Subject: self-driving grinder for concrete floors

Hello,

Our crews grind and polish concrete floors in halls and car parks, mostly at night and short of people. We want an autonomous floor grinding robot with its own dust extraction: it maps the floor, grinds it lane by lane and stops for anyone in its way. We expect to build 100 a year.

It must go through site doors 1.1 m wide and 2.0 m high, fit a goods lift 2.8 m deep, and weigh no more than 1,400 kg with the dust container empty. Between jobs it drives with the mains cable unplugged for at least an hour, at 0.4 m/s or more, takes ramps of 4 degrees and clears 50 mm underneath.

Each pass should grind at least 650 mm wide and leave no strip between the tools. Tool speed should be adjustable from 200 to 700 rpm, and the load on the tools from 2 to 5 kN. The tools must follow floors that slope 2 degrees against the machine, either way. They must take our stock trapezoid diamond shoes, which have three 8.5 mm holes: two 40 mm apart, the third 26 mm from their line.

The supply is 380 V three-phase through a 63 A IEC 60309 plug, and the rated power is 25 kW.

The dust contains silica. Exhaust air must pass H13 filters, and the electrics must be kept clean. We need room for 80 litres of dust, at about 1.2 kg per litre, and one person must change the container without tools or lifting.

On a level floor it must stop within 200 mm from full speed. Protective functions go to PL d of ISO 13849-1.

We have machining, fabrication, sheet-metal and assembly shops, and regular suppliers for castings, forgings, mouldings, extrusions, gears, springs, rubber, coatings and electronics.

Regards

The designer's answer:

## What the floor and the building ask

Eighty litres of dust weigh 96 kg, so nobody lifts the container. I allow 100 litres, or 120 kg. The loaded machine is then 1,250 + 120 = 1,370 kg.

- **Ramp of 4 degrees:** 1,370 × 9.81 × (sin 4° + 0.03 rolling) = 1.34 kN, or 104 N m at each of two 310 mm wheels.
- **Tools:** they need load both below and above the head's own weight, so weight alone won't do.
- **Power:** grinding takes most of the 25 kW, and the extractor gets what is left.

## Choices that fix the layout

| Question | Chosen | Rejected, and why |
|---|---|---|
| Energy | Mains for grinding, 1.44 kWh battery for travel | All battery: 25 kWh for one hour is about 280 kg of the same cells; only 150 kg is spare |
| Head position | Ahead of the drive axle | Between the axles: its motor reaches up to 882 mm and takes the cabinets' place, and the tools are harder to reach |
| Tool drive | One motor, idlers between spindles | Wheels meshing spindle to spindle: at 340 mm pitch they reach 225 + 170 = 395 mm from the middle; the case has 361 inside |
| Tool load | Cylinder with two springs | Dead weight: one setting, about 4.6 kN |
| Dust | Drum on castors | Bag: 96 kg to lift |

The drum bay and blower sit behind the axle and balance the head. Electrics fill the side walls and the upper rear. Two driven wheels steer by their speed difference, and two castors carry the tail.

## Four discs without a bare strip

The 330 mm discs stand in two rows, offset sideways. They span 780 mm, and their diamonds 768 mm. The 10 mm gap between two discs of one row is covered by the other row.

An 18.5 kW motor gives 120 N m at 1,470 rpm. A 24-tooth pinion, 40-tooth idlers and 60-tooth wheels reduce by 2.5, so each spindle gets 120 × 2.5 / 4 = 75 N m. Running the motor from 375 to 2,000 rpm gives 150 to 800 rpm at the tools. The inverter caps it at 17 kW, so at 1,470 rpm a spindle keeps 75 × 17 / 18.5 = 69 N m.

Case and cover are cast iron, sand cast: 100 sets a year justify patterns, and each casting ties eight bearing seats together. The castings have draft, root fillets and 3 to 4 mm of machining stock. Blind bearing seats are cored so that heavy bosses don't shrink where they are bored. Two long dowels guide the cover on.

Each shoe sits on three 8 mm pins and a magnet. A flexible coupling lets its disc tilt about 2 degrees.

## Holding 2 to 5 kN on an uneven floor

Four parallel links, 326 mm long, carry the head. A 10 kN servo cylinder pulls at 45 degrees. Near the floor, 1 mm of cylinder travel moves the head 1.74 mm.

The cylinder's upper end floats 24 mm between springs of 108 and 199 N/mm. At one stop they pull 27 × 199 − 4 × 108 = 4.9 kN; at the other they push 28 × 108 − 3 × 199 = 2.4 kN. With about 4.6 kN of suspended weight, the tools carry 4.6 − 4.9 / 1.74 = 1.8 kN to 4.6 + 2.4 / 1.74 = 6.0 kN. A ring load cell under the relief spring closes the loop.

Lifting needs about 4.6 × 1.74 = 8.0 kN of the cylinder's 10. Drawing the rod in by 80 mm raises the head 124 mm. Roll and pitch joints give 3 degrees each way to steel stops.

For work underneath, two sprung 20 mm bolts lock the raised links, and only power withdraws them. The towers stand on two 80 × 50 × 5 beams. The front one sees 1.6 kN m / 16,900 mm³ = 95 MPa.

## Driving and stopping

Each wheel has a 750 W servo on a 90:1 reducer, rated 190 N m against the 104 needed. Top speed is 0.51 m/s. The hub's taper roller bearings take the wheel load, so the reducer carries only torque. Even if both drive wheels bore everything, each would carry 685 kg of its 800.

Stops ramp at 1.5 m/s²; about 2.2 would lift the tail with the head raised. Braking takes 0.51² / 3 = 87 mm, which leaves 113 mm for reaction. The two 2 N m brakes hold 2 × 2 × 90 / 0.155 = 2.3 kN; a 4 degree ramp pulls 0.94 kN.

Behind, the mains inlet stands out 136 mm from the wall and the antennas 100. A contact edge against the wall would reach only 30, so the deck runs on as a frame and carries the edge out to 190. The supply cable hangs through a gap of 130 × 500 mm in this frame, and the rear sensors, 410 mm up, look over the edge with 15 mm to spare.

## Dust that one person can wheel away

Two 50 mm hoses feed a chamber above the drum. They leave the shroud 80 mm above the floor: at 75, being 56 mm thick outside, they would clear it by only 47. Drop pipes throw the dust down into the drum, and air returns through three H13 cartridges to a 3 kW blower. One cartridge is cleaned with reverse air while two keep working.

A hoop lever lifts the drum against its gasket and passes centre. With a full drum, about 145 kg, the 60 mm crank needs roughly 88 N m, or 170 N at the 520 mm hoop, before gasket force. Lowered, the drum rolls out on four castors rated 60 kg each.

## Pieces, materials and processes

| Family | Material | Process, and what it asks |
|---|---|---|
| Deck, bay walls | S235 | Laser, weld |
| Towers, links, yoke, carrier | S355 | Laser, ream or bore, weld |
| Frame and bumper tubes | S235; lift beams S355 | Saw, drill, weld |
| Cabinets, doors, covers | DC01, 2 mm | Laser, fold; inside radius 2 mm |
| Gear case and cover | Cast iron | Sand cast, mill, bore |
| Gears | 16MnCr5 | Turn, hob, harden; grind the seats |
| Spindles, stub axles, cylinder pins | 42CrMo4 | Turn, grind |
| Hubs, disc flanges, pivot shafts | C45 | Turn |
| Tool discs | S355 | Laser, ream |
| Drum | Stainless 304 | Roll, laser, weld |
| Backplates | Galvanised DX51D | Laser, clinch nuts |
| Springs | Spring steel | Coil |
| Skirt, skirt band | Natural rubber, aluminium | Cut, form |

At 100 a year, laser cutting and folding need no press tools. Motors, reducers, cylinder, wheels, bearings, blower, filters, sensors and switchgear are bought.

## Cables and clean cabinets

Mains runs in 16 mm² through switch, breaker, two contactors and filter to the inverter. Its heat sink stands outside the cabinet. The three electrical doors close on hollow seals and take their cooling air through filters, and cables enter through membranes or a gland. The motor cable loops from a gland to the moving head; each wired door has one harness beside its hinge. The supply cable's pull goes to a switch under the deck.

Stop buttons, bumper, rear edge, ultrasonic sensors and speed monitor feed a two-channel safety relay.

## Building and servicing it

Weld and coat the body, then fit wheels, lift, the head built on a stand, dust system, wired backplates, covers, doors and bumper. With bumper, hoses and cables off, two pins release the whole head. The battery slides out through a low hatch. Shoes are changed from the shroud's edge, with the head locked up and the main switch padlocked.

## Check against the brief

| Target | Verdict |
|---|---|
| 1.1 × 2.0 m door, 2.8 m lift | Met: 960 wide, 1,751 high, 2,509 long over front sensors and rear edge |
| 1,400 kg | Met: 1,250 kg by estimate; weigh the first machine |
| One hour unplugged | To be tested; 1.44 kWh allows 1.4 kW average |
| 0.4 m/s | Met on the level and up ramps: 0.51. Missed down ramps, which it takes in reverse at 0.1; to go down nose first it needs more weight at the tail |
| 4 degree ramp | Met on torque and brakes; tipping to be tested, nose uphill |
| 50 mm clearance | Not shown: 52 as drawn under the two suction hoses between head and deck, which 3 mm of sag uses up. They need hangers, which aren't in the model yet. It is 64 under the docked drum's castors, head raised. The rubber earthing strap trails on the floor by design |
| 650 mm, no strip | Met: 768 over the diamonds |
| 200 to 700 rpm | Met: 150 to 800 |
| 2 to 5 kN | To be tested: 1.8 to 6.0 by calculation, but the low end hangs on the estimated weight |
| 2 degrees of slope | Met: 3 |
| Stock shoes | Met: three 8 mm pins on the given pattern |
| 380 V, 63 A plug | Met: 55 A at most |
| 25 kW | Not shown, as 90% efficiency is a guess: rated outputs add to 23.7 kW and would draw 23.7 / 0.9 = 26.3, so the inverter caps the grinding motor at 17 kW: (23.7 − 18.5 + 17) / 0.9 = 24.7. That slows heavy cuts. At 88% it would draw 25.2, so the cap must be set by measured input |
| H13 | Met by the cartridges; leakage to be tested |
| Clean electrics | To be tested; the low hatches over battery and charger still need gaskets, and the bays behind them seals where their rims stand 6 mm short of the outer sheets |
| 80 litres | Met: full signal at 94 |
| Drum change without tools or lifting | Met; hand force to be tested |
| Stop in 200 mm | To be tested; 87 plus reaction |
| PL d | To be worked out for each function from its parts' failure rates, then validated |
| Mapping, lane by lane | Not shown: lidars and computer are fitted, but the software isn't in the model and must be tried on a floor |

These weak spots stay open:

- The nose-heavy machine tips at an estimated 13 degrees nose down. A stop nose down on 5 degrees acts like 1.5 + 9.81 × sin 5° = 2.4 m/s², past the 2.2 that lifts the tail, so the navigation computer takes every ramp nose uphill: up nose first, down tail first, at the 0.1 m/s that the speed monitor allows in reverse. A tilt sensor on the safety relay, or ballast at the tail, must back this up.
- At least 96 mm along a side wall stays unground.
- On its cable it reverses 0.5 m at most. The buyer has yet to say whether this and the unground strip will do.
- The front foam gives only about 27 mm after it switches, so from full speed the ultrasonic sensors must see an obstacle first. That they see people in time must be proven before release. Where they are muted near a wall, the speed monitor allows only 0.1 m/s, and braking takes 0.1² / 3 = 3 mm, or 11 with reaction. The 20 mm side foam gives just 0.55 × 20 = 11, so it must be deeper or the speed lower.
- The rear contact edge feels only what reaches down to 285 mm. Something that overhangs it, such as a shelf, can meet the mains inlet or antennas first. Only the rear sensors look out for that, and at the end of their 400 mm field they see 400 × tan 30° = 231 mm up and down, from 179 to 641 mm above the floor. So nothing guards the antennas, 1,200 and 1,500 mm up, and what lies lower than 179 is neither seen nor felt. Sensors that cover both heights must be added.
- The head can't tip up for tool changes, because hood and bumper surround the motor. Reaching the shoes from below must be tried out on the first machine.

design.py (build123d, millimetres) builds the pieces and their assembly, and ends with product, the parts list, where each made piece names the folder of its shop programs. Its other words: bodies: what moves as one, the first standing still; joins: how the copies of a body hold; joints: a tree, each at 0 in the pose drawn; stops: copies that meet at the end of a range; loops: pins that close a linkage; couples: gears, screws, belts and cables; followers: pushed along until they touch; rolls: how it runs on the floor; springs: their two ends; cables: drawn only; order: each copy with the way it comes from, and how far; show: about six seconds of the product at work; along: threaded on before the wire is fixed; yearly: how many are made in a year; spec: the ratings, loads, sizes and flows of such a product; drives: what moves each axis; tools: tool points with their payload; tolerances: datums, sizes and fits that matter, by piece. Part 1 of 7:

FILE: design.py
"""Autonomous floor grinding robot. x is forward, y left, z up; the origin lies on the floor under the drive axle."""

from functools import cache
from math import acos, atan2, cos, degrees, dist, hypot, pi, radians, sin, sqrt, tan

from build123d import *


# ---- Body ----
HALF, REAR, ROOF, TOP, WAIST, HEM = 450, -1260, 1600, 1440, 930, 270
SKIN, SEAM = 2, 1.5  # covers are bent with an inside radius of one thickness
INSIDE = HALF - SKIN
STEP_X = -463  # where the roof steps down to the hood
HOOD_X, HOOD_ANGLE, HOOD_LEN, HOOD_FLANGE = 166, 36, 658, 30
CHEEK_X, ARCH_R = 82, 168
NOSE_X, NOSE_HALF = -130, 95
CORNER_X, CORNER_Y = -1066, -200  # the notch in which the exhaust stack stands
BAY_X, BAY_HALF, BAY_Y, BAY_TOP, BAY_T = -750, 244, -22, 940, 3
BAY_FRONT, BAY_REAR = BAY_X + BAY_HALF + BAY_T, BAY_X - BAY_HALF - BAY_T
GUARD_Z, GUARD_H, GUARD_PITCH, GUARD_INSET = 1176, 394, 165, 15
SLOT, SLOT_PITCH = (36, 6), (56, 24)  # ventilation slots
BUMPER_Z, BUMPER_H, BUMPER_W, BUMPER_WALL, BUMPER_LIP = 370, 60, 20, 3, 14
BUMPER_X, BUMPER_Y, BUMPER_SIDE_X, BUMPER_HALF = 1055, 458, 871, 300  # outline of the switching foam
FOAM_X, FOAM_Y = 50, 20  # the steel stands back so far at the front and the sides; the foam switches at 15 % of its depth and gives 70 %
BUMPER_TURN = degrees(atan2(BUMPER_Y - BUMPER_HALF, BUMPER_X - BUMPER_SIDE_X))
BUMPER_CUT = hypot(BUMPER_Y - BUMPER_HALF, BUMPER_X - BUMPER_SIDE_X)
FOAM_CORNER = FOAM_X * sin(radians(BUMPER_TURN)) + FOAM_Y * cos(radians(BUMPER_TURN))
BUMPER_SCREWS, BUMPER_SENSOR = (130, 240), 69
CRUSH_D, LEAD_HOLE = 12, 16  # sleeves round the bumper screws, and the hole for its leads
BUMPER_LAPS = [BUMPER_W / 2 * tan(radians(a)) for a in (BUMPER_TURN / 2, 45 - BUMPER_TURN / 2)]
EDGE_W, EDGE_Z, EDGE_X = 30, 255, -1000  # safety edge round the rear deck
EDGE_FOOT = 9  # it is stuck under the deck, so the sheets come off without it
TAIL, TAIL_STRIP, TAIL_GAP = -1420, 30, 500  # the deck runs on past the inlet and antennas to carry the edge, and the supply cable hangs through the gap

# ---- Frame ----
DECK_Z, DECK_T, TUBE, TUBE_WALL, TUBE_R = 275, 10, 40, 4, 6
SILL_Z, SILL_TOP, SILL_END = DECK_Z + TUBE / 2, DECK_Z + TUBE, -130
SIDE_Y, REAR_X, INNER_Y = INSIDE - TUBE / 2, REAR + SKIN + TUBE / 2, BAY_Y - BAY_T + TUBE / 2
CROSS = 2 * INSIDE - 2 * TUBE
BAY_POSTS = (BAY_REAR - TUBE / 2, BAY_FRONT + TUBE / 2)
RAIL_END = 275
FRONT_SILL_SCREWS, REAR_SILL_SCREWS, MID_SILL_SCREWS = (-427, -178), (-1222, -1035), (-947, -797, -708, -505)
END_SILL_SCREWS, RIGHT_POST_SCREWS, LEFT_POST_SCREWS = (-380, -128, 128, 380), (405, 812), (415, 667)
HOOD_SCREWS, HOOD_SCREW_Y = (40, 330, 620), 432
TOP_SCREWS, TOP_SCREW_Y = (-330, 70), 415
BAY_TABS, BAY_TAB, TAB_SCREWS = ((330, 620), (865, 930)), 28, (370, 570, 900)  # the left sheets fold into the drum bay, and are screwed to its posts
NOSE_STRIP, NOSE_STRIP_AT, NOSE_SCREWS = (380, 24), 250, (-160, 0, 160)  # the nose stands on the hood, and the roof is screwed down on it

# ---- Cabinets: middle along the face, bottom, width, height, depth ----
LEFT_CAB, DRIVE_CAB = (-141.5, 641, 597, 797, 230), (-133.5, 641, 597, 797, 238)
CONTROL_CAB, MAINS_CAB = (-764.5, 928, 603, 670, 250), (199, 740, 458, 858, 223)
LOCKER, LOW_BAY = (-606.5, 330, 287, 598, 200), (-190.5, 370, 545, 271, 238)
SET_BACK = 8  # of cabinets that stand behind a hatch
DOOR_GAP, DOOR_D, LOCK_INSET, HINGE_INSET, KNUCKLE = 4.5, 15, 65, 110, (10, 25)
HINGE_OUT = 9  # the axis stands out so far that a door folds flat over its vents
CAM_DEPTH, CAM_NECK = 18, 4.3
REBATE, REBATE_T, DOOR_SEAL = 17, 3, (10, 15.5)  # a door shuts on a frame in its cabinet's mouth, and squeezes its seal by 2.5
HATCH_FOAM, HATCH_PROUD = 2, 1.4  # the drive cabinet's hatch seats on a gasket
JUNCTION, JUNCTION_AT = (40, 90, 50), (-40, 40)  # box for a door's leads, across from the hinge and up
STAY_EYE, STAY_PIN, STAY_OPEN, STAY_LUG, STAY_SHOULDER = (-120, -20), (-175, -40), 95, (20, 28, 6), (8, 4)  # across from the hinge and outward
STAY_DROP = 30  # the stay passes under the rebate
WINDOW, WINDOW_UP, BOSS_D, BOSS_H = (160, 56), 58, 20, 12  # cable windows and backplate bosses
VENT, VENT_CUT, LAMP, LAMP_CUT = 120, 92, (130, 22), (110, 12)
LOCK, LOCK_CUT = (28, 115), (24, 100)
CROSSING_X, EDGE_LEAD, BUMPER_LEAD, WALL_LEAD = -300, (-1190, -120), 262, 150  # where leads cross the towers, the deck, the bumper's wall and the bay's
WINDOWS = ([LEFT_CAB[0] - CROSSING_X], [CROSSING_X - DRIVE_CAB[0]], [-190, 200], [-80])  # across each cabinet
MOTOR_PORT, ROOF_PORT, FLOOR_WINDOW = (-1, -340, -170), (1, 257, -160), 90  # side, height and depth of a wall's gland or grommet
GLAND, FAN_CLAMPS, CLAMP_OUT = 32, (140, -410), 20  # they take the pull of the two cables that move with the head
LOW_BAY_HOLE, LOW_BAY_SCREW, LOW_UNIT_UP = (-228, 40), 188, (-13.5, -51)  # battery, then charger
RUNNER_LEN, RUNNER_AT = 180, 120  # the battery stands on two tubes, level with its hatch, and slides straight out
BUTTON_WELL, SWITCH_WELL, WELL_D, BUTTON_HOLE = (160, 80), (244, 154), 42, 22.3  # 22 mm controls to IEC 60947-5-1
WELL_BUTTONS, WELL_SWITCHES = [(-36, 0), (40, 0)], [(-80, 36), (0, 36), (-80, -32), (75, -32), (0, -32)]
# Door fittings, across and up from the door's middle
LEFT_DOOR = {"lock": 3, "lamp": (0, 347), "well": (0, 237), "vents": [(-198, 235), (198, 235)], "fans": [(-198, -298), (198, -298)]}
CONTROL_DOOR = {"lock": 5, "lamp": (0, 287), "well": (0, 177), "vents": [(-200, 175), (200, 175)], "fans": [(-200, -228), (200, -228)]}
MAINS_DOOR = {"lock": 3, "lamp": (0, 381), "well": (61, 258), "vents": [(-140, 259)], "fans": [(-140, -324), (115, -324)]}
LOCKER_DOOR = {"lock": 57}

# ---- Hatches: middle, height of the middle, width, height, screws, handles ----
TALL_HATCH = (-126, 1020, 568, 740, [(175, 359), (273, 200)], [-248, 248])
LOW_HATCH = (-195, 491, 444, 208, [(180, 93)], [0])
BLOWER_HATCH = (-994, 716, 428, 322, [(150, 150)], [0])
SIDE_HATCH = (-1128, 554, 160, 272, [(69, 100)], [0])
REAR_HATCH = (105, 555, 250, 270, [(114, 124)], [])
FRAME_OUT, FRAME_IN, FRAME_T = 8, 22, 5  # lap and thickness of a hatch frame
HANDLE, HANDLE_CUT, HANDLE_SCREWS = (130, 80), (96, 46), (55, 32)
COVER_Z, COVER_H, COVER_SCREWS = 1190, 500, [(s * 231, v) for s in (-1, 1) for v in (-215, 0, 215)]
FLAP_Z, FLAP_H, FLAP_HINGE = 1520, 155, 150

# ---- Sensors and inlet ----
LIDAR_X, SCANNER_X, LIDAR_POST, SCANNER_POST, LIDAR_RING, SCANNER_RING = -241, -422, 130, 80, 66, 50
LIDAR_PLATE, SCANNER_PLATE, SENSOR_PLATE_T = (176, 176, 30), (108, 156, 12), 6
PUCKS, BLANKS = [(-385, -260), (-385, 260)], [(-650, 0), (-940, 0)]
CAMERA_X, CAMERA_Z, CAMERA_PITCH = 547, 1062, 55
SOUNDER_Z, ANTENNAS = 1529, [(-60, 1500), (-130, 1200)]
INLET, REAR_CAMERA = (335, 615), (-235, 620)
INLET_HOLE, SHEET_EARTH = 40, (292, 600)
PULL_AT, PULL_SWITCH, PULL_SCREWS = (-1205, -70), (100, 40, 36), (30, 80)  # the supply cable's grip hangs on a switch under the deck, 160 clear of the castors' sweep
REAR_SENSORS, REAR_SENSOR_D = [(s * 270, 410) for s in (1, -1)], 18  # flush among the slots; their beams meet 155 behind the wall, and pass over the rear edge, under the inlet and beside its cable
RIGHT_SENSOR, LEFT_SENSOR = (-825, 378), (-1050, 372)
HOOD_BOX = (108, 170, 35)  # the low box ahead of the nose is left empty
LIDAR_CAP_T, SCANNER_CAP_T, FITTING_SCREW, INLET_SCREWS = 12, 4, 25, [(a * 70, b * 60) for a in (-1, 1) for b in (-1, 1)]

# ---- Travel ----
WHEEL_R, WHEEL_W, WHEEL_PCD = 155, 105, 85
TYRE_RIB = (160, 70, 80)  # keys the tyre to the rim
AXLE_PLATE_Y, AXLE_PLATE_T, HUB_PCD, HUB_SPIGOT = 320, 15, 130, 90
WHEEL_RATIO, REDUCER_W, REDUCER_NOSE = 90, 100, 130
CASTOR_X, CASTOR_Y, CASTOR_H, CASTOR_R, CASTOR_TRAIL = -1180, 385, 240, 100, 55
CASTOR_PLATE, CASTOR_HOLES = (140, 110), (105, 80)  # plate to EN 12532
STRAP_X = -1235
# Turned pieces: start, then (diameter, end) of each step
HUB_OUT = (-8, [(89.96, 0), (156, 12), (92, 77)])
HUB_IN = (-8, [(67.97, 17), (60, 44), (67.97, 66), (72, 77)])  # seats of 32008 bearings and a 50 x 72 seal
AXLE_OUT = (-105, [(31.97, -15), (35, -4), (32.6, -1), (40.02, 63), (50, 80), (112, 95), (49.95, 103)])

# ---- Lift ----
PIVOT_X, PIVOT_Z, CARRIER_X, LINK_DROP, LINK_RISE = -260, 240, 60, 60, 260
LINK_LEN, LINK_ANGLE = hypot(CARRIER_X - PIVOT_X, LINK_DROP), degrees(atan2(LINK_DROP, CARRIER_X - PIVOT_X))
TOWER_Y, PLATE_T, LINK_T, LINK_R, PIVOT_D, BUSH_D = 150, 15, 20, 32, 30, 34
LINK_Y, SLOT_Y = TOWER_Y + PLATE_T + 2.2, 203
PIVOTS = [(x, z + k * LINK_RISE) for x, z in ((PIVOT_X, PIVOT_Z), (CARRIER_X, PIVOT_Z - LINK_DROP)) for k in (0, 1)]
PIVOT_SHIM, PIN_SHIM = 3, 2  # packs of DIN 988 rings, chosen at assembly to take up the plates' and welds' scatter
PIVOT_OUT = (-198, [(29.95, -192), (28.6, -190.4), (29.95, 190.4), (28.6, 192), (29.95, 198)])  # grooves to DIN 471
ROD_EYE, RAM_ANGLE, RAM_LEN, ROD_OUT, ROD_D = (225, 480), 45, 560, 255, 42
RAM_IN, RAM_OUT, PRELOAD_TRAVEL = 80, 35, 24  # the plunger's travel is 42 of float at the tools
PLUNGER_AT, ANCHOR_AT, ANCHOR_T, GUIDE_T = RAM_LEN + 35, RAM_LEN + 135, 20, 50
# The plunger floats between two springs. Together they pull on the cylinder with 4.9 kN at one stop and push with 2.4 kN at the other, which is 1.8 to 6 kN on the tools
PRELOAD_SPRING, RELIEF_SPRING = (8, 56, 3.5, 92, 88), (11, 66, 4.5, 116, 89)  # wire, outside, active coils, free and fitted length: 108 and 199 N/mm
LOAD_CELL = (68, 12)  # the relief spring's seat: it reads 5.4 to 0.6 kN over the plunger's travel, and 7 to 8.5 kN with the head lifted
CELL_TOP = ANCHOR_AT + GUIDE_T + LOAD_CELL[1]
CAP_AT, CAP_T = CELL_TOP + RELIEF_SPRING[4] - PLUNGER_AT, 7  # along the plunger
CAP_OUT, CAP_IN = (-RELIEF_SPRING[4], [(40, 0), (62, CAP_T)]), (-RELIEF_SPRING[4], [(31, 0), (25, CAP_T)])  # its tube guides the spring, and carries the lifted head on the load cell
WASHER_OUT, WASHER_IN = (0, [(60, 8)]), (0, [(17.5, 8)])
PLUNGER_OUT = (0, [(70, 12), (38, ANCHOR_AT - PLUNGER_AT - PRELOAD_TRAVEL), (29.95, CAP_AT), (21, CAP_AT + 4), (24, CAP_AT + 34)])
GUIDE_OUT, GUIDE_IN = (0, [(59.8, ANCHOR_T), (70, GUIDE_T)]), (0, [(34, GUIDE_T)])
RAM_PIN_OUT = (-44, [(19.95, -39.5), (19, -38.2), (19.95, 38.2), (19, 39.5), (19.95, 44)])  # grooves to DIN 471
RELEASE_OUT, COTTER_AT, FLAG_T = (-64, [(24.95, 16)]), -53.5, 10
BRACE_FOOT, BRACE = (-80, BUMPER_Z), 50
# A spring shoots a bolt from each tower under the raised upper link, 3 clear of it. They would carry 3.5 kN each, at 55 MPa, and only power draws them back
BOLT_AT, BOLT_D, BOLT_THROW, BOLT_FLANGE, BOLT_LEN, BOLT_SCREWS, TOWER_SHOULDER = (-50, 496), 20, 24, (64, 10), 110, 25, 540
BEAM, BEAM_WALL, BEAM_R, BEAMS = (80, 50), 5, 10, [(-335, DECK_Z + 25), (-80, BUMPER_Z - 25)]
ROLL_Z, FLOAT = 378, 3
CARRIER_WEBS, CARRIER_TOP, YOKE_WEBS, YOKE_TOP, YOKE_BOTTOM = (110, 190), 430, (213, 275), 420, 336
SLEEVE_OUT, SLEEVE_IN = (105, [(79.8, 210)]), (105, [(55, 210)])
ROLL_OUT = (102.2, [(49.95, 295)])
YOKE_Y, YOKE_T, TRUNNION_Z, FOOT_HALF, BUFFER_X = 235, 20, 305, 38, 282
BUFFER_LEN = 80  # the lifted head hangs nose down on the buffers, which give 1.5 before the steel stop

# ---- Head, about its own middle ----
HEAD_X, SHROUD, SHROUD_Z = 505, (700, 790, 130), (22, 187)
SHROUD_SCREW, SHROUD_SCREW_Z, PORT_Y, PORT_Z, HOSE_D = 215, 147, 75, 80, 50
SKIRT_T, SKIRT_Z, BAND_Z = 3, (3, 40), (22, 40)
BAND_OUT, BAND_PITCH = SKIRT_T + SKIN - 0.5, (140, 160)  # screws all round draw the band 0.5 into the skirt
TOOL_WEAR, AIR_GAP = 10, 440  # the shroud is set higher in its slots as the tools wear, and its seal is open at the front to let the air in
CASE, CASE_TOP, DRAFT = (676, 766, 118), 245, 1.5
CASE_BOTTOM, CASE_FLOOR, CASE_RIM, CASE_WALL = 112, 124, 231, 22
SEAL_Z, LOWER_SEAT, UPPER_SEAT, MOTOR_Z, CLEVIS_Z = 96, 152, 211, 262, 255
MOTOR_PCD, MOTOR_SPIGOT, MOTOR_FLANGE = 300, 250, 350  # IEC 160 B5 flange
COWL_Z, COWL_TOP, MOTOR_BOX_Z, FAN_BOX_Z, MOTOR_BOSSES = 622, 882, 428, 742, [(99, 540), (117, 515)]
SEAT_EDGE, SEAT_PLAY, RIM_W, CAST_STOCK = 0.7, 0.02, 24, 3  # outer rings slide in their seats, and each shaft floats 0.3
LOWER_BEARING, UPPER_BEARING, SPINDLE_SEAL = (50, 80, 16), (35, 72, 17), (48, 62, 8)  # a 6010, and a 6207 whose shoulder is 43 where 42 is asked
SEAL_LIP, SPINDLE_HOLE, SEAL_LEAD = 4, 52, {1: (1.7, 4.5)}  # the seal's shoulder, and its lead-in on the spindle to DIN 3760
SPIGOT_DEPTH, PINION_HOLE, COUNTERBORE, SHROUD_SPACER, SPIGOT_LEN = 6, 96, (14, 5), 12, 60
CASE_SPINDLE_BORES, CASE_IDLER_BORES = [LOWER_BEARING[1:], (SPINDLE_SEAL[1], LOWER_SEAT - SEAL_Z - SEAL_LIP)], [(52, 15), (42, 18)]  # diameter, depth
COVER_SPINDLE_BORES, COVER_IDLER_BORES = [(UPPER_BEARING[1], UPPER_BEARING[2] + 0.3), (60, 20)], [(52, 15.3), (42, 18)]
CORE_STOCK, CORE_R = 4, 4  # blind bearing seats are cast hollow, with stock for boring
MODULE, HELIX, PINION_N, IDLER_N, WHEEL_N, GEAR_Z, GEAR_W, BACKLASH = 3, 15, 24, 40, 60, 160, 40, 0.2
GRIND_WIDTH, DISC_D, ROW_X, DISC_PITCH = 780, 330, 172, 340
DISC_Z, DISC_T, PAD_T, PAD_PCD, SHOE_R = 18, 12, 20, 120, 135
PAD_GAP, PAD_PILOT, PILOT_LEN = 3, 13, 4  # the coupling stands off on its bushes, so a disc tilts 2 degrees, and their pilots centre it
# A shoe sits on three pins and a magnet. With the head raised on its bolts and the main switch locked off, each is turned to the shroud's edge and pulled off by hand
SHOE_PINS, SHOE_PIN, SHOE_MAGNET, MAGNET_AT = [(12, -20), (12, 20), (-14, 0)], (8, 18), 16, (6, 0)
FLANGE_Z = DISC_Z + DISC_T + PAD_T
# The seal's track ends in the flange's shoulder of 340 mm2, on which the end screw's 70 kN put 205 MPa
SPINDLE_OUT = (51, [(37.98, 94), (SPINDLE_SEAL[0], 136), (50.01, 152), (56, 160), (49.98, 199), (42.6, 202), (45, UPPER_SEAT), (35.01, UPPER_SEAT + UPPER_BEARING[2])])  # k5 bearing seats
FLANGE_OUT, FLANGE_IN = (FLANGE_Z, [(160, 62), (66, 94)]), (FLANGE_Z, [(38, 94)])
CLEVIS, CLEVIS_SCREWS = (130, 66), [(a * 52, b * 20) for a in (-1, 1) for b in (-1, 1)]
COVER_BOLTS = [(a * x, b * y) for x, y in ((326, 90), (326, 260), (215, 371), (72, 371)) for a in (-1, 1) for b in (-1, 1)]
DOWELS, DRAINS, FILLER = [(326, 0), (-326, 30)], [(0, -300), (0, 300)], (0, 325)
DOWEL_SLOT = 9  # the cover takes the second dowel in a slot, so their distance may stray
DOWEL_LEN, JACKS = 35, [(0, -371), (0, 371)]  # the dowels enter the cover before the bearings do, and two M8 threads press it off
PLUG_PITCH, OIL_LEVEL = 1.5, 175  # the gears dip 15 into 14 litres of oil, and the bearings above them are sealed

# ---- Dust ----
DRUM_Y, DRUM_D, DRUM_Z, DRUM_TOP, DRUM_T = 205, 424, 208, 930, 1.5
DOLLY, DOLLY_Z, DOLLY_CASTORS, DOLLY_CASTOR_H, DOLLY_VENT = (390, 380), 147, (344, 330), 83, (90, 28)
GRIP_W, GRIP_OUT, GRIP_D, GRIP_Z = 170, 40, 10, 795
GRIP_BEND, GRIP_SPLAY, CHAMBER_Y = 15, 19, INSIDE - 6
BEAD_D, BEAD_Z, BEAD_ARC = 10, 908, 140  # the bead is two arcs of rod, which leave the drum's flanks free for the lever's arms
RIM_HALF, RIM_BACK, THROAT = 213, 380, DRUM_D - 24  # the rim passes between the raised lever's arms, and its back edge squares it on the wall
LOCATOR_R, LOCATOR_OUT, LOCATOR_HOLE = 238, (-35, [(15, 0), (12.8, 6)]), 19  # pins that centre the drum as it rises, and clear the lowered rim by 36
LEVER_Z, LEVER_LEN, LEVER_ANGLE, LEVER_D, LEVER_HALF, LEVER_BEND, LEVER_START = 700, 520, -64.7, 20, 224.5, 60, 55
# Rollers on the cranks run under ramps, which press the rising drum inward with a quarter of its weight: its shell against a vee in the deck, and its rim against the back wall
RAMP_ANGLE, RAMP_SPAN, RAMP_X, LEDGE_Z, PAST_CENTRE, VEE_R = 15, (-72, 5), 215, 782, 8, DRUM_D / 2 + 1
CRANK_R, CRANK_ANGLE, CRANK_T, CRANK_PIN, LEVER_SWING = 60, 90 + RAMP_ANGLE - PAST_CENTRE, 6, 16, 107
CRANK_X, ROLLER = LEVER_HALF + LEVER_D / 2, (12, 28, 8)  # a 6001
CRANK_PIN_OUT = (RAMP_X, [(12.01, RAMP_X + ROLLER[2]), (CRANK_PIN, CRANK_X + CRANK_T)])
GUIDE_H, GUIDE_LEN = 156, 293
GUIDE_SCREWS = [(60, 0), (110, 0)]
CHAMBER_T, SHEET_Z, LID_Z, CARTRIDGE_RING, CARTRIDGE_LUG = 6, 1300, 1434, 112, 88
RIB, RIB_Z, RIB_PITCH, COVER_FOAM = (300, 30, 4), 1139, 150, 3  # walls and cover bear 26 kPa of suction
INLET_BENDS, INLET_Z, OUTLET_Z, MAIN_D, HOSE_X = (54, 120), 1150, 1370, 76, -415
DROP_D, DROP_BEND, DROP_REACH, DROP_LEG, DROP_LEAN = 60, 90, 132, 230, 13  # a pipe leads each inlet down through the throat, so the dust lands in the drum and only the air turns up
HOPPER_LEG, HOPPER_ANGLE = 188, 55  # a plate in each corner sheds what falls from the cartridges into the throat
PROBE_AT, PROBE_THREAD, PROBE_TIP, PROBE_TUBE = (-130, -75), 16, 890, (25, 2)  # the level switch's tip marks 94 litres, and its tube crosses the clean plenum
DRUM_SWITCH, SWITCH_THREAD, SWITCH_PITCH = (-60, 929), 12, 1  # in the back wall, where only the docked drum's rim covers it
# Each cartridge has a valve that shuts it off from the blower and opens it to the room, while the other two keep the suction that draws air back through it
VALVE_BORE, VALVE_D, RELIEF_AT, RELIEF_BORE, VACUUM_AT, LID_BOX_AT = 70, 88, (0, 170), 50, (-170, 150), (190, -150)
STACK, STACK_D, STACK_TOP, STACK_PCD, WAIST_T = (-1160, -290), 114.3, 1645, 145, 6
BLOWER, BLOWER_FEET = (-1110, -240, 560), [(x, y) for x in (50, 230) for y in (-130, 130)]
MOUNT_H = 50

# ---- Electrics: width, height, depth, and the place on the backplate ----
INVERTER, LINE_FILTER, SERVO_DRIVER = (250, 400, 190), (90, 260, 120), (60, 170, 130)
COOLER, COOLER_SEAL = (200, 340, 70), (12, 13.6)  # the inverter's heat sink and fan stand out through the cabinet's back wall, and take 500 of its 580 W
BAY_VENT = (-40, -110)  # height and depth of the charger bay's fan and exit filter, in its end walls
COMPUTER, ROUTER, CHARGER, BATTERY = (200, 150, 70), (110, 90, 35), (130, 360, 90), (160, 360, 180)
LEFT_PLATE = {"units": [(INVERTER, -60, -45), (LINE_FILTER, 170, -45)], "rails": []}
DRIVE_PLATE = {"units": [(SERVO_DRIVER, u, 100) for u in (-130, 0, 130)], "rails": [-130]}
CONTROL_PLATE = {"units": [(COMPUTER, -140, 130), (ROUTER, 160, 150)], "rails": [-170]}
MAIN_SWITCH_AT = [well + at for well, at in zip(MAINS_DOOR["well"], WELL_SWITCHES[-1])]  # in line with its handle
MAINS_PLATE = {"units": [], "rails": [-190, 20, MAIN_SWITCH_AT[1]]}
RAIL_LEN, RAIL_SCREW = 360, 170  # top-hat rail 35 x 7.5 to EN 60715
RAIL_GEAR = {"Main breaker": (72, 90, 70), "Branch breaker": (54, 90, 70), "Phase monitor": (23, 90, 100), "Blower starter": (45, 97, 95), "Control supply": (63, 125, 113), "Main contactor": (55, 122, 120),
             "Terminal block": (90, 70, 50), "Battery breaker": (36, 90, 70), "Travel contactor": (45, 90, 80), "Safety relay": (45, 100, 114), "DC converter": (40, 125, 113),
             "Fan starter": (45, 97, 95), "Signal terminals": (112, 70, 50), "Remote module": (45, 100, 114), "Power relay": (18, 90, 70),
             "Main switch": (72, 90, 70), "Charger breaker": (36, 90, 70), "Driver fuses": (54, 90, 70), "Speed monitor": (20, 100, 114), "Fuse module": (34, 100, 114)}
SWITCH_SHAFT, HANDLE_DEPTH = 6, 40  # the main switch's square shaft, and how far its handle's fork stands in behind the well
LUG = 14  # reach and height of an earth lug
BOARD, BOARD_HOLES, BOARD_AT, BOARD_POST = (130, 90, 1.6), (120, 80), (100, -20), 10

CLEAR = {3: 3.4, 4: 4.5, 5: 5.5, 6: 6.6, 8: 9, 10: 11, 12: 13.5, 16: 17.5}
CLINCH = {3: 4.2, 4: 5.4, 5: 6.4, 6: 8.7}  # holes of self-clinching nuts and standoffs
RIVET_NUT, SINK = {5: (7, 14), 6: (9, 18), 8: (11, 18)}, 1  # hole and length of countersunk rivet nuts
PITCH = {3: 0.5, 4: 0.7, 5: 0.8, 6: 1, 8: 1.25, 10: 1.5, 12: 1.75, 16: 2, 20: 2.5, 24: 3}
UP, DOWN = (Align.CENTER, Align.CENTER, Align.MIN), (Align.CENTER, Align.CENTER, Align.MAX)
CUT, SIDES, FLIP = Mode.SUBTRACT, (-1, 1), Rot(180, 0, 0)


# ======== Layout ========
def facing(at, normal, across):
    return Location(Plane(at, across, normal))


def right(x, z, depth=0):
    """A place on the right wall: across, up and outward as one looks at it."""
    return facing((x, depth - HALF, z), (0, -1, 0), (1, 0, 0))


def left(x, z, depth=0):
    return facing((x, HALF - depth, z), (0, 1, 0), (-1, 0, 0))


def rear(y, z, depth=0):
    return facing((REAR + depth, y, z), (-1, 0, 0), (0, -1, 0))


def upright(y, x=0, z=0):
    """A plate drawn in x and z, whose thickness runs from y toward the right."""
    return facing((x, y, z), (0, -1, 0), (1, 0, 0))


def athwart(x, y=0, z=0):
    """A plate drawn in y and z, or a round piece, that runs forward from x."""
    return facing((x, y, z), (1, 0, 0), (0, 1, 0))


def polar(r, angle, about=(0, 0)):
    return about[0] + r * cos(radians(angle)), about[1] + r * sin(radians(angle))


def ring(diameter, count, start=0):
    return [polar(diameter / 2, start + 360 * k / count) for k in range(count)]


def corners(u, v):
    return [(a * u, b * v) for a in SIDES for b in SIDES]


def spots(places, points, z=0):
    return [place * Pos(u, v, z) for place in places for u, v in points]


def slope(along, under=0):
    """x and z of a point on the hood's slope, or square under it."""
    return polar(under, -90 - HOOD_ANGLE, polar(along, -HOOD_ANGLE, (HOOD_X, TOP)))


def ram(along, aside=0):
    """x and z of a point on the lift cylinder's line, from the rod's eye upward."""
    return polar(aside, 180 + 90 - RAM_ANGLE, polar(along, 180 - RAM_ANGLE, ROD_EYE))


def on_ram(along):
    x, z = ram(along)
    return facing((x, 0, z), RAM_AXIS, (sin(radians(RAM_ANGLE)), 0, cos(radians(RAM_ANGLE))))


def front_of(cabinet, wall, depth=0):
    return wall(cabinet[0], cabinet[1] + cabinet[3] / 2, depth)


def side_port(cabinet, side, v, w):
    """A place on a cabinet's side wall that looks inward."""
    return facing((side * cabinet[2] / 2, v, w), (-side, 0, 0), (0, 1, 0))


def window_of(cabinet, u):
    """The cable window: in the back wall, or in the mains cabinet's floor."""
    _, _, _, h, depth = cabinet
    return facing((u, -h / 2, FLOOR_WINDOW - depth), (0, 1, 0), (1, 0, 0)) if cabinet is MAINS_CAB else Pos(u, WINDOW_UP - h / 2, -depth)


def boss_spots(cabinet):
    return [(u, v + 45) for u, v in corners(cabinet[2] / 2 - 48, cabinet[3] / 2 - 85)]


def unit_screws(size, u=0, v=0):
    across = [-size[0] / 2 + 15, size[0] / 2 - 15] if size[0] >= 200 else [0]
    return [(u + a, v + s * (size[1] / 2 + 8)) for a in across for s in SIDES]


def plate_screws(plate):
    return [p for unit in plate["units"] for p in unit_screws(*unit)] + [(s * RAIL_SCREW, v) for v in plate["rails"] for s in SIDES]


def hatch_screws(hatch):
    return [p for u, v in hatch[4] for p in corners(u, v)]


def slot_field(u0, u1, v0, v1, keep=()):
    """Middles of the slots that fill a field, less those that touch a kept (u, v, width, height)."""
    nu, nv = int((u1 - u0 - SLOT[0]) / SLOT_PITCH[0]) + 1, int((v1 - v0 - SLOT[1]) / SLOT_PITCH[1]) + 1
    grid = [((u0 + u1) / 2 + (i - (nu - 1) / 2) * SLOT_PITCH[0], (v0 + v1) / 2 + (j - (nv - 1) / 2) * SLOT_PITCH[1]) for i in range(nu) for j in range(nv)]
    return [(u, v) for u, v in grid if all(abs(u - a) > (w + SLOT[0]) / 2 or abs(v - b) > (h + SLOT[1]) / 2 for a, b, w, h in keep)]


def hinge_line(cabinet):
    return cabinet[2] / 2 - DOOR_GAP


def pitch_r(teeth):
    return teeth * MODULE / cos(radians(HELIX)) / 2


def bearing_of(a, b):
    return degrees(atan2(b[1] - a[1], b[0] - a[0]))


def between(a, ra, b, rb):
    """The point ra from a and rb from b, left of the line from a to b."""
    d = dist(a, b)
    return polar(ra, bearing_of(a, b) + degrees(acos((ra * ra + d * d - rb * rb) / (2 * ra * d))), a)


def meshed(at, teeth, driver, driver_teeth, driver_turn):
    """The turn at which a gear's gap faces its driver's tooth."""
    line = bearing_of(driver, at)
    return line + 180 + 180 / teeth - (driver_turn - line) * driver_teeth / teeth


RAM_AXIS = (-cos(radians(RAM_ANGLE)), 0, sin(radians(RAM_ANGLE)))
BRACE_HEAD = ram(ANCHOR_AT, 80)
BRACE_LEN, BRACE_ANGLE = dist(BRACE_FOOT, BRACE_HEAD), bearing_of(BRACE_FOOT, BRACE_HEAD)
# One gear train; the second is the same, half a turn on. The two rows of discs overlap, so no strip stays unground.
FAR = (ROW_X, (GRIND_WIDTH - DISC_D) / 2)
NEAR = (ROW_X, FAR[1] - DISC_PITCH)
FIRST = between((0, 0), pitch_r(PINION_N + IDLER_N), NEAR, pitch_r(IDLER_N + WHEEL_N))
SECOND = between(FIRST, pitch_r(2 * IDLER_N), FAR, pitch_r(IDLER_N + WHEEL_N))
FIRST_TURN = meshed(FIRST, IDLER_N, (0, 0), PINION_N, 0)
SECOND_TURN = meshed(SECOND, IDLER_N, FIRST, IDLER_N, FIRST_TURN)
NEAR_TURN = meshed(NEAR, WHEEL_N, FIRST, IDLER_N, FIRST_TURN)
FAR_TURN = meshed(FAR, WHEEL_N, SECOND, IDLER_N, SECOND_TURN)
SPINDLE_SPOTS = [(s * x, s * y) for x, y in (NEAR, FAR) for s in (1, -1)]
IDLER_SPOTS = [(s * x, s * y) for x, y in (FIRST, SECOND) for s in (1, -1)]
CLEVIS_HOLES = [(u, v + s * YOKE_Y) for s in SIDES for u, v in CLEVIS_SCREWS]
IDLER_OUT = (LOWER_SEAT - 15, [(25.01, LOWER_SEAT), (32, GEAR_Z), (2 * pitch_r(IDLER_N) + 2 * MODULE, GEAR_Z + GEAR_W), (32, UPPER_SEAT), (25.01, UPPER_SEAT + 15)])  # k5 seats of two 6205
PINION_OUT = (MOTOR_Z - 111, [(60, GEAR_Z), (2 * pitch_r(PINION_N) + 2 * MODULE, GEAR_Z + GEAR_W), (60, MOTOR_Z)])
PINION_IN = (MOTOR_Z - 111, [(42, MOTOR_Z)])
WHEEL_OUT, WHEEL_IN = (GEAR_Z, [(2 * pitch_r(WHEEL_N) + 2 * MODULE, GEAR_Z + GEAR_W)]), (GEAR_Z, [(50, GEAR_Z + GEAR_W)])
# Keyways to DIN 6885: width, length, middle along the shaft, radius of the floor
SPINDLE_KEYS, AXLE_KEY = [(10, 32, 73, 14), (14, 32, 180, 19.5)], (10, 50, -60, 11)
PINION_KEYWAY, WHEEL_KEYWAY, FLANGE_KEYWAY = (12, 24.3), (14, 28.8), (10, 22.3)  # width, reach from the axis
CARTRIDGE_TURNS = (30, 150, 270)
CARTRIDGES = [polar(CARTRIDGE_RING, turn) for turn in CARTRIDGE_TURNS]
CARTRIDGE_SCREWS = [polar(CARTRIDGE_LUG, turn + s * 90, at) for turn, at in zip(CARTRIDGE_TURNS, CARTRIDGES) for s in SIDES]
CONTROL_ROOF_SCREWS, MAINS_ROOF_SCREWS, RAIL_ROOF_SCREWS = (-240, 240), (-170, 170), (-170, 170)
RAIL_MID, ROOF_INSET = (INNER_Y + SIDE_Y) / 2, 35
LOCATORS = [polar(LOCATOR_R, angle) for angle in (-45, -135)]
ROOF_SCREWS = [*[(CONTROL_CAB[0] + u, ROOF_INSET - HALF) for u in CONTROL_ROOF_SCREWS], *[(REAR + ROOF_INSET, MAINS_CAB[0] + u) for u in MAINS_ROOF_SCREWS]]
ROOF_RAIL_SCREWS = [(x, RAIL_MID + u) for x in BAY_POSTS for u in RAIL_ROOF_SCREWS]
NOSE_ANGLE = degrees(atan2(NOSE_X - STEP_X, HALF - NOSE_HALF))
NOSE_STRIPS = [Pos(NOSE_X, s * NOSE_HALF, ROOF - SKIN) * Rot(0, 0, s * NOSE_ANGLE) * Pos(-SKIN - NOSE_STRIP[1] / 2, s * NOSE_STRIP_AT) for s in (1, -1)]
NOSE_SPOTS = [(place * Pos(0, v)).position for place in NOSE_STRIPS for v in NOSE_SCREWS]
HINGE_AXIS = (0, HINGE_OUT)
STAY_LEN = dist(STAY_PIN, polar(dist(HINGE_AXIS, STAY_EYE), bearing_of(HINGE_AXIS, STAY_EYE) - STAY_OPEN, HINGE_AXIS))
RAMP_TOUCH = polar(ROLLER[1] / 2, 90 + RAMP_ANGLE, polar(CRANK_R, CRANK_ANGLE, (0, LEVER_Z)))  # where a roller holds the docked drum, from its middle
GUIDE_PIVOT = (HALF + BAY_T - DRUM_Y, GUIDE_H / 2 - 20)
REAR_RAIL_SCREWS = [(y, (CONTROL_CAB[1] if y < 0 else MAINS_CAB[1]) - TUBE / 2) for y in END_SILL_SCREWS]
LIDAR_POSTS = [(LIDAR_X + x, y) for x, y in ring(2 * LIDAR_RING, 3, 180)]
SCANNER_POSTS = [(SCANNER_X + x, y) for x, y in ring(2 * SCANNER_RING, 4, 45)]
LIDAR_PLATE_SCREWS, SCANNER_PLATE_SCREWS, SENSOR_Z = corners(66, 66), corners(34, 65), ROOF + SENSOR_PLATE_T
SENSOR_SCREWS = [(x + u, v) for x, points in ((LIDAR_X, LIDAR_PLATE_SCREWS), (SCANNER_X, SCANNER_PLATE_SCREWS)) for u, v in points]
BOARD_SPOTS = [(BOARD_AT[0] + u, BOARD_AT[1] + v) for u, v in corners(BOARD_HOLES[0] / 2, BOARD_HOLES[1] / 2)]
DRUM_GRIP = [polar(DRUM_D / 2 + out, 90 + s * GRIP_SPLAY) for s, out in ((1, 0), (1, GRIP_OUT), (-1, GRIP_OUT), (-1, 0))]
DOLLY_GRIP = [(s * (GRIP_W - GRIP_D) / 2, out) for s, out in ((-1, 0), (-1, GRIP_OUT), (1, GRIP_OUT), (1, 0))]
LEVER_HOOP = [(s * LEVER_HALF, out) for s, out in ((-1, LEVER_START), (-1, LEVER_LEN), (1, LEVER_LEN), (1, LEVER_START))]
MOTOR_HOLES, VALVE_SCREWS = ring(MOTOR_PCD, 4, 45), corners(42, 42)
LID_SCREWS = [(x + u, y + v) for x, y in (*CARTRIDGES, RELIEF_AT) for u, v in VALVE_SCREWS]
SHOES = [Rot(0, 0, a) * Pos(SHOE_R, 0, 0) for a in (0, 120, 240)]
SHROUD_SCREWS = [facing((x * SHROUD_SCREW, y * SHROUD[1] / 2, SHROUD_SCREW_Z), (0, y, 0), (1, 0, 0)) for x in SIDES for y in SIDES]
PORTS = [facing((-SHROUD[0] / 2, s * PORT_Y, PORT_Z), (-1, 0, 0), (0, 1, 0)) for s in SIDES]
BAND_SCREWS = [*[facing((k * BAND_PITCH[0], s * (SHROUD[1] / 2 + BAND_OUT), sum(BAND_Z) / 2), (0, s, 0), (1, 0, 0)) for s in SIDES for k in (-1.5, -0.5, 0.5, 1.5)],
               *[facing((s * (SHROUD[0] / 2 + BAND_OUT), k * BAND_PITCH[1], sum(BAND_Z) / 2), (s, 0, 0), (0, 1, 0))
                 for s, row in ((1, (-1.5, -0.5, 0.5, 1.5)), (-1, (-1.5, -0.8, -0.125, 0.125, 0.8, 1.5))) for k in row]]


# ======== Features that many pieces share ========
def holes(points, diameter):
    """Round holes in the sketch that is being drawn."""
    return [Pos(*p) * Face(Wire.make_circle(diameter / 2)) for p in points]


def slots(points):
    with BuildSketch() as slot:
        SlotOverall(*SLOT)
    return [Pos(*p) * slot.face() for p in points]


def flange(a, b, leg, t=SKIN, angle=90, way=-1, wing=0):
    """A bend and its straight leg on the edge a to b of a sheet that lies left of that edge, between z = 0 and way x t."""
    along = (Vector(*b) - Vector(*a)).normalized()
    section = Plane(a, along.cross(Vector(0, 0, 1)), -along)
    centre = (0, way * 2 * t)
    inner, outer = (polar(r, way * (angle - 90), centre) for r in (t, 2 * t))
    with BuildPart() as fold:
        with BuildSketch(section):
            with BuildLine():
                CenterArc(centre, t, -90 * way, way * angle)
                CenterArc(centre, 2 * t, -90 * way, way * angle)
                Line((0, 0), (0, way * t))
                Line(inner, outer)
            make_face()
        extrude(amount=dist(a, b), dir=along)
        with BuildSketch(section.offset(wing)):
            outline([inner, outer, polar(leg, way * angle, outer), polar(leg, way * angle, inner)])
        extrude(amount=dist(a, b) + 2 * wing, dir=along)
    return fold.part


def outline(points):
    """A polygon, taken anticlockwise, in the sketch that is being drawn."""
    area = sum(a[0] * b[1] - a[1] * b[0] for a, b in zip(points, points[1:] + points[:1]))
    return Polygon(*(points if area > 0 else points[::-1]), align=None)


def tray(w, h, depth, way, t=SKIN, top=None):
    """A sheet with four folded walls, of which the top one may be shorter; its outer face lies on z = 0."""
    u, v = w / 2 - 2 * t, h / 2 - 2 * t
    rim = [(-u, -v), (u, -v), (u, v), (-u, v)]
    with BuildPart() as box:
        with BuildSketch():
            Rectangle(2 * u, 2 * v)
        extrude(amount=way * t)
        for a, b, leg in zip(rim, rim[1:] + rim[:1], (depth, depth, top or depth, depth)):
            add(flange(a, b, leg - 2 * t, t, way=way, wing=t - 0.3))
    return box.part


def band(size, t, z, gap):
    """A strip rolled to a rounded rectangle of that outside size, open at the rear."""
    w, h, r = size
    with BuildPart() as strip:
        with BuildSketch(Plane.XY.offset(z[0])):
            RectangleRounded(w, h, r)
            RectangleRounded(w - 2 * t, h - 2 * t, r - t, mode=CUT)
            with Locations((-w / 2, 0)):
                Rectangle(4 * t, gap, mode=CUT)
        extrude(amount=z[1] - z[0])
    return strip.part


def tube(z0, z1, w=TUBE, h=TUBE, wall=TUBE_WALL, r=TUBE_R, mitres=(0, 0)):
    """A length of hollow section along z; a mitre moves its end by the tangent times x."""
    with BuildPart() as length:
        with BuildSketch(Plane.XY.offset(z0 - w)):
            RectangleRounded(w, h, r)
            RectangleRounded(w - 2 * wall, h - 2 * wall, r - wall, mode=CUT)
        extrude(amount=z1 - z0 + 2 * w)
        for z, mitre, keep in zip((z0, z1), mitres, (Keep.TOP, Keep.BOTTOM)):
            split(bisect_by=Plane((0, 0, z), z_dir=(-sin(radians(mitre)), 0, cos(radians(mitre)))), keep=keep)
    return length.part


def wall_holes(stations, diameter, half=TUBE / 2, deep=TUBE_WALL + 1):
    """Cutters for holes in the +x wall of a tube."""
    return [Solid.make_cylinder(diameter / 2, deep, Plane((half, 0, z), z_dir=(-1, 0, 0))) for z in stations]


def sunk_holes(stations, diameter):
    """Cutters for the countersunk holes of rivet nuts in the +x wall of a tube."""
    return wall_holes(stations, diameter) + [Solid.make_cone(diameter / 2 + SINK, diameter / 2, SINK, Plane((TUBE / 2, 0, z), z_dir=(-1, 0, 0))) for z in stations]


def contour(steps, inside=False, edge=0.5, leads=()):
    """(radius, z) along a turned face; the edges that stand out are chamfered, except at narrow grooves. leads gives a step a longer cone at its start."""
    start, rows = steps
    way, points = 1 if inside else -1, []
    starts = [start] + [z for _, z in rows]
    for k, (d, z) in enumerate(rows):
        for end, other, into in ((starts[k], k - 1, 1), (z, k + 1, -1)):
            outer = not 0 <= other < len(rows)
            broken = edge and (outer or way * (rows[other][0] - d) > 2 * edge and starts[other + 1] - starts[other] > 2)
            deep, long = leads[k] if k in leads and into > 0 else (edge, edge)
            points += [(d / 2 + way * deep, end), (d / 2, end + into * long)][::into] if broken else [(d / 2, end)]
    return points


def turned(outside, inside=None, edge=0.5, leads=()):
    skin = contour(outside, edge=edge, leads=leads)
    core = contour(inside, True, edge)[::-1] if inside else [(0, skin[-1][1]), (0, skin[0][1])]
    with BuildPart() as round_piece:
        with BuildSketch(Plane.XZ):
            outline(skin + core)
        revolve(axis=Axis.Z)
    return round_piece.part


def bored(steps):
    """Cutter for a through bore with its lead-in chamfers."""
    with BuildPart() as bore:
        with BuildSketch(Plane.XZ):
            outline([(0, steps[0]), *contour(steps, inside=True), (0, steps[1][-1][1])])
        revolve(axis=Axis.Z)
    return bore.part


def tapped(place, d, depth):
    """Cutter for a blind tapped hole that runs down from place; it is drilled three pitches deeper."""
    with BuildPart() as hole:
        Cylinder(d / 2, depth, align=DOWN)
        Cylinder(round(d - PITCH[d] + 0.01, 1) / 2, depth + 3 * PITCH[d], align=DOWN)
    return place * hole.part


def keyway(width, length, z, floor, high=20):
    """A round-ended key, or the cutter for its seat, on the +x side of a shaft."""
    with BuildPart() as seat:
        with BuildSketch(Plane((floor, 0, z), (0, 0, 1), (1, 0, 0))):
            SlotOverall(length, width)
        extrude(amount=high)
    return seat.part


def hub_keyway(width, to):
    return Solid.make_box(to, width, 600, Plane((0, -width / 2, -200)))


@cache
def gear(teeth, hand):
    """Helical involute teeth of 20 degrees, with a tooth on +x at the lower face; hand 1 is right."""
    r, pressure = pitch_r(teeth), atan2(tan(radians(20)), cos(radians(HELIX)))
    base, root, tip = r * cos(pressure), r - 1.25 * MODULE, r + MODULE
    half = lambda at: degrees(pi / 2 / teeth - BACKLASH / 2 / r + tan(pressure) - pressure - tan(acos(base / at)) + acos(base / at))
    foot = max(base, root)
    flank = [(at, half(at)) for at in (foot + (tip - foot) * (k / 5) ** 1.5 for k in range(6))]
    with BuildSketch(Plane.XY.offset(GEAR_Z)) as face:
        with BuildLine():
            for k in range(teeth):
                turn, step = 360 * k / teeth, 360 / teeth
                for s in SIDES:
                    Spline([polar(at, turn + s * a) for at, a in flank])
                    if root < base:
                        Line(polar(root, turn + s * flank[0][1]), polar(base, turn + s * flank[0][1]))
                ThreePointArc(polar(tip, turn - flank[-1][1]), polar(tip, turn), polar(tip, turn + flank[-1][1]))
                ThreePointArc(polar(root, turn + flank[0][1]), polar(root, turn + step / 2), polar(root, turn + step - flank[0][1]))
        make_face()
    return Solid.extrude_linear_with_rotation(face.sketch.face(), (0, 0, GEAR_Z), (0, 0, GEAR_W), hand * degrees(GEAR_W * tan(radians(HELIX)) / r))


def journals(steps):
    """What a gear blank has below and above its teeth."""
    return [turned(steps) & Solid.make_box(200, 200, 100, Plane((-100, -100, z))) for z in (GEAR_Z - 100, GEAR_Z + GEAR_W)]

# ======== Frame ========
def make_deck():
    side = [(SILL_END + 5, INSIDE), (SILL_END + 5, AXLE_PLATE_Y - AXLE_PLATE_T), (CHEEK_X - 2, AXLE_PLATE_Y - AXLE_PLATE_T), (CHEEK_X - 2, SLOT_Y),
            (PIVOT_X - 45, SLOT_Y), (PIVOT_X - 45, TOWER_Y), (0, TOWER_Y)]
    apex = DRUM_Y - VEE_R * sqrt(2)  # of the right-angled vee that centres the drum
    half = [(BAY_Y - apex, BAY_Y), (BAY_HALF, apex + BAY_HALF), (BAY_HALF, INSIDE)]
    bay = [*[(BAY_X - x, y) for x, y in half[::-1]], *[(BAY_X + x, y) for x, y in half]]
    with BuildPart() as deck:
        with BuildSketch():
            outline([(TAIL, INSIDE), *bay, *side, *[(x, -y) for x, y in side[::-1]], (TAIL, -INSIDE)])
            with Locations(((TAIL + TAIL_STRIP + REAR + SKIN) / 2, 0)):
                RectangleRounded(REAR + SKIN - TAIL - TAIL_STRIP, TAIL_GAP, 10, mode=CUT)
            add(holes([(HOSE_X, y) for y in INLET_BENDS], HOSE_D + 10), mode=CUT)
            add(holes([(HOSE_X, -90)], 70) + holes([EDGE_LEAD], 20), mode=CUT)  # leads of the servos and the rear edge
            add(holes([(BLOWER[0] + x, BLOWER[1] + y) for x, y in BLOWER_FEET], 11), mode=CUT)
            add(holes([(STRAP_X + 60, 0)], 6) + holes([(PULL_AT[0] + x, PULL_AT[1]) for x in PULL_SCREWS], 8), mode=CUT)
        extrude(amount=-DECK_T)
    return deck.part


def make_castor_pad():
    with BuildPart() as pad:
        with BuildSketch():
            RectangleRounded(*CASTOR_PLATE, 10)
            add(holes(corners(CASTOR_HOLES[0] / 2, CASTOR_HOLES[1] / 2), 10), mode=CUT)
        extrude(amount=DECK_Z - DECK_T - CASTOR_H)
    return pad.part


def make_axle_plate():
    deck, top, back = DECK_Z - WHEEL_R, BUMPER_Z - WHEEL_R, BAY_FRONT + TUBE
    with BuildPart() as plate:
        with BuildSketch():
            outline([(back, deck), (SILL_END + 5, deck), (SILL_END + 5, 45), (-70, -80), (62, -80), (CHEEK_X, -60), (CHEEK_X, top), (back, top)])
            Circle(HUB_SPIGOT / 2, mode=CUT)
            add(holes(ring(HUB_PCD, 4, 45), CLEAR[10]), mode=CUT)
        extrude(amount=AXLE_PLATE_T)
    return plate.part


def make_tower():
    low, high = PIVOT_Z - 35, ram(ANCHOR_AT + ANCHOR_T + 15, -65)
    heel, notch, toe = BEAMS[0][0] - BEAM[0] / 2, BEAMS[0][0] + BEAM[0] / 2 + 0.2, BEAMS[1][0] + BEAM[0] / 2 + 25
    with BuildPart() as tower:
        with BuildSketch():
            outline([(heel, DECK_Z + BEAM[1]), (notch, DECK_Z + BEAM[1]), (notch, DECK_Z), (PIVOT_X - 45, DECK_Z), (PIVOT_X - 45, low), (PIVOT_X + 40, low), (PIVOT_X + 85, DECK_Z - DECK_T),
                     (toe, DECK_Z - DECK_T), (toe, TOWER_SHOULDER), (PIVOT_X + 45, TOWER_SHOULDER), ram(ANCHOR_AT - 15, -65), high, ram(ANCHOR_AT + ANCHOR_T + 15, 130)])
            add(holes([*PIVOTS[:2], BOLT_AT], PIVOT_D) + holes([(BOLT_AT[0] + u, BOLT_AT[1] + v) for u, v in corners(BOLT_SCREWS, BOLT_SCREWS)], 6), mode=CUT)
            with Locations(BEAMS[1]):
                RectangleRounded(BEAM[0] + 0.4, BEAM[1] + 0.4, BEAM_R - 2, mode=CUT)
            with Locations((CROSSING_X, 720)):
                SlotOverall(220, 70, rotation=90, mode=CUT)
        extrude(amount=PLATE_T)
    return tower.part


def make_lift_beam():
    return tube(AXLE_PLATE_T - AXLE_PLATE_Y, AXLE_PLATE_Y - AXLE_PLATE_T, *BEAM, BEAM_WALL, BEAM_R)


def make_anchor_plate():
    with BuildPart() as plate:
        with BuildSketch():
            with Locations((-35, 0)):
                Rectangle(170, 2 * TOWER_Y)
            Circle(30, mode=CUT)
        extrude(amount=ANCHOR_T)
    return plate.part


def make_brace():
    return tube(0, BRACE_LEN, BRACE, BRACE, mitres=(90 - BRACE_ANGLE, 180 - RAM_ANGLE - BRACE_ANGLE))


def drilled_tube(z0, z1, stations=(), thread=8):
    with BuildPart() as member:
        add(tube(z0, z1))
        for hole in sunk_holes(stations, RIVET_NUT[thread][0]):
            add(hole, mode=CUT)
    return member.part


def make_right_sill():
    return drilled_tube(REAR + SKIN, SILL_END, REAR_SILL_SCREWS + MID_SILL_SCREWS + FRONT_SILL_SCREWS)


def make_left_front_sill():
    return drilled_tube(BAY_FRONT, SILL_END, FRONT_SILL_SCREWS)


def make_left_rear_sill():
    return drilled_tube(REAR + SKIN, BAY_REAR, REAR_SILL_SCREWS)


def make_end_sill():
    return drilled_tube(-CROSS / 2, CROSS / 2, END_SILL_SCREWS)


def make_cross_sill():
    return tube(-CROSS / 2, CROSS / 2)


def make_bay_post():
    with BuildPart() as post:
        add(tube(SILL_TOP, ROOF - SKIN))
        add(wall_holes(TAB_SCREWS, 5), mode=CUT)
    return post.part


def make_right_post():
    return drilled_tube(SILL_TOP, CONTROL_CAB[1], RIGHT_POST_SCREWS, 6)


def make_left_post():
    return drilled_tube(SILL_TOP, MAINS_CAB[1], LEFT_POST_SCREWS, 6)


def make_middle_post():
    return tube(SILL_TOP, CONTROL_CAB[1])


def make_side_waist_rail():
    return tube(REAR_X + TUBE / 2, LOCKER[0] - LOCKER[2] / 2)


def make_rear_waist_rail():
    return drilled_tube(-CROSS / 2, MAINS_CAB[0] - MAINS_CAB[2] / 2 - TUBE, END_SILL_SCREWS[:2], 5)


def make_cabinet_rail():
    return drilled_tube(MAINS_CAB[0] - MAINS_CAB[2] / 2, CROSS / 2, END_SILL_SCREWS[2:], 5)


def make_roof_rail():
    return drilled_tube(INNER_Y + TUBE / 2 - RAIL_MID, CROSS / 2 - RAIL_MID, RAIL_ROOF_SCREWS, 5)


def make_front_rail():
    return drilled_tube(STEP_X, RAIL_END, BUMPER_SCREWS)


def make_rail_packer():
    with BuildPart() as packer:
        Box(60, 26, BUMPER_Z - TUBE - SILL_TOP, align=UP)
    return packer.part


def strip(length, width, t, points=(), thread=5):
    with BuildPart() as flat:
        with BuildSketch():
            Rectangle(width, length)
            for hole in holes(points, thread):
                add(hole, mode=CUT)
        extrude(amount=-t)
    return flat.part


def make_guard_strip():
    return strip(GUARD_H - 14, 2 * GUARD_INSET, FRAME_T, [(0, k * GUARD_PITCH) for k in (-1, 0, 1)])


def make_door_stop():
    return strip(60, 10.5, 3)


def rebate(size):
    with BuildPart() as frame:
        with BuildSketch():
            Rectangle(*(side - 2 * SKIN - 0.1 for side in size[2:4]))
            RectangleRounded(*(side - 2 * (SKIN + REBATE) for side in size[2:4]), 3, mode=CUT)
        extrude(amount=-REBATE_T)
    return frame.part


def make_front_rebate():
    return rebate(LEFT_CAB)


def make_control_rebate():
    return rebate(CONTROL_CAB)


def make_mains_rebate():
    return rebate(MAINS_CAB)


def make_waist_plate():
    with BuildPart() as plate:
        with BuildSketch():
            outline([(x - STACK[0], y - STACK[1]) for x, y in ((REAR + SKIN, -INSIDE), (CORNER_X, -INSIDE), (CORNER_X, CORNER_Y), (REAR + SKIN, CORNER_Y))])
            Circle(MAIN_D / 2 - 2, mode=CUT)
            add(holes(ring(STACK_PCD, 4, 45), 6), mode=CUT)
        extrude(amount=WAIST_T)
    return plate.part
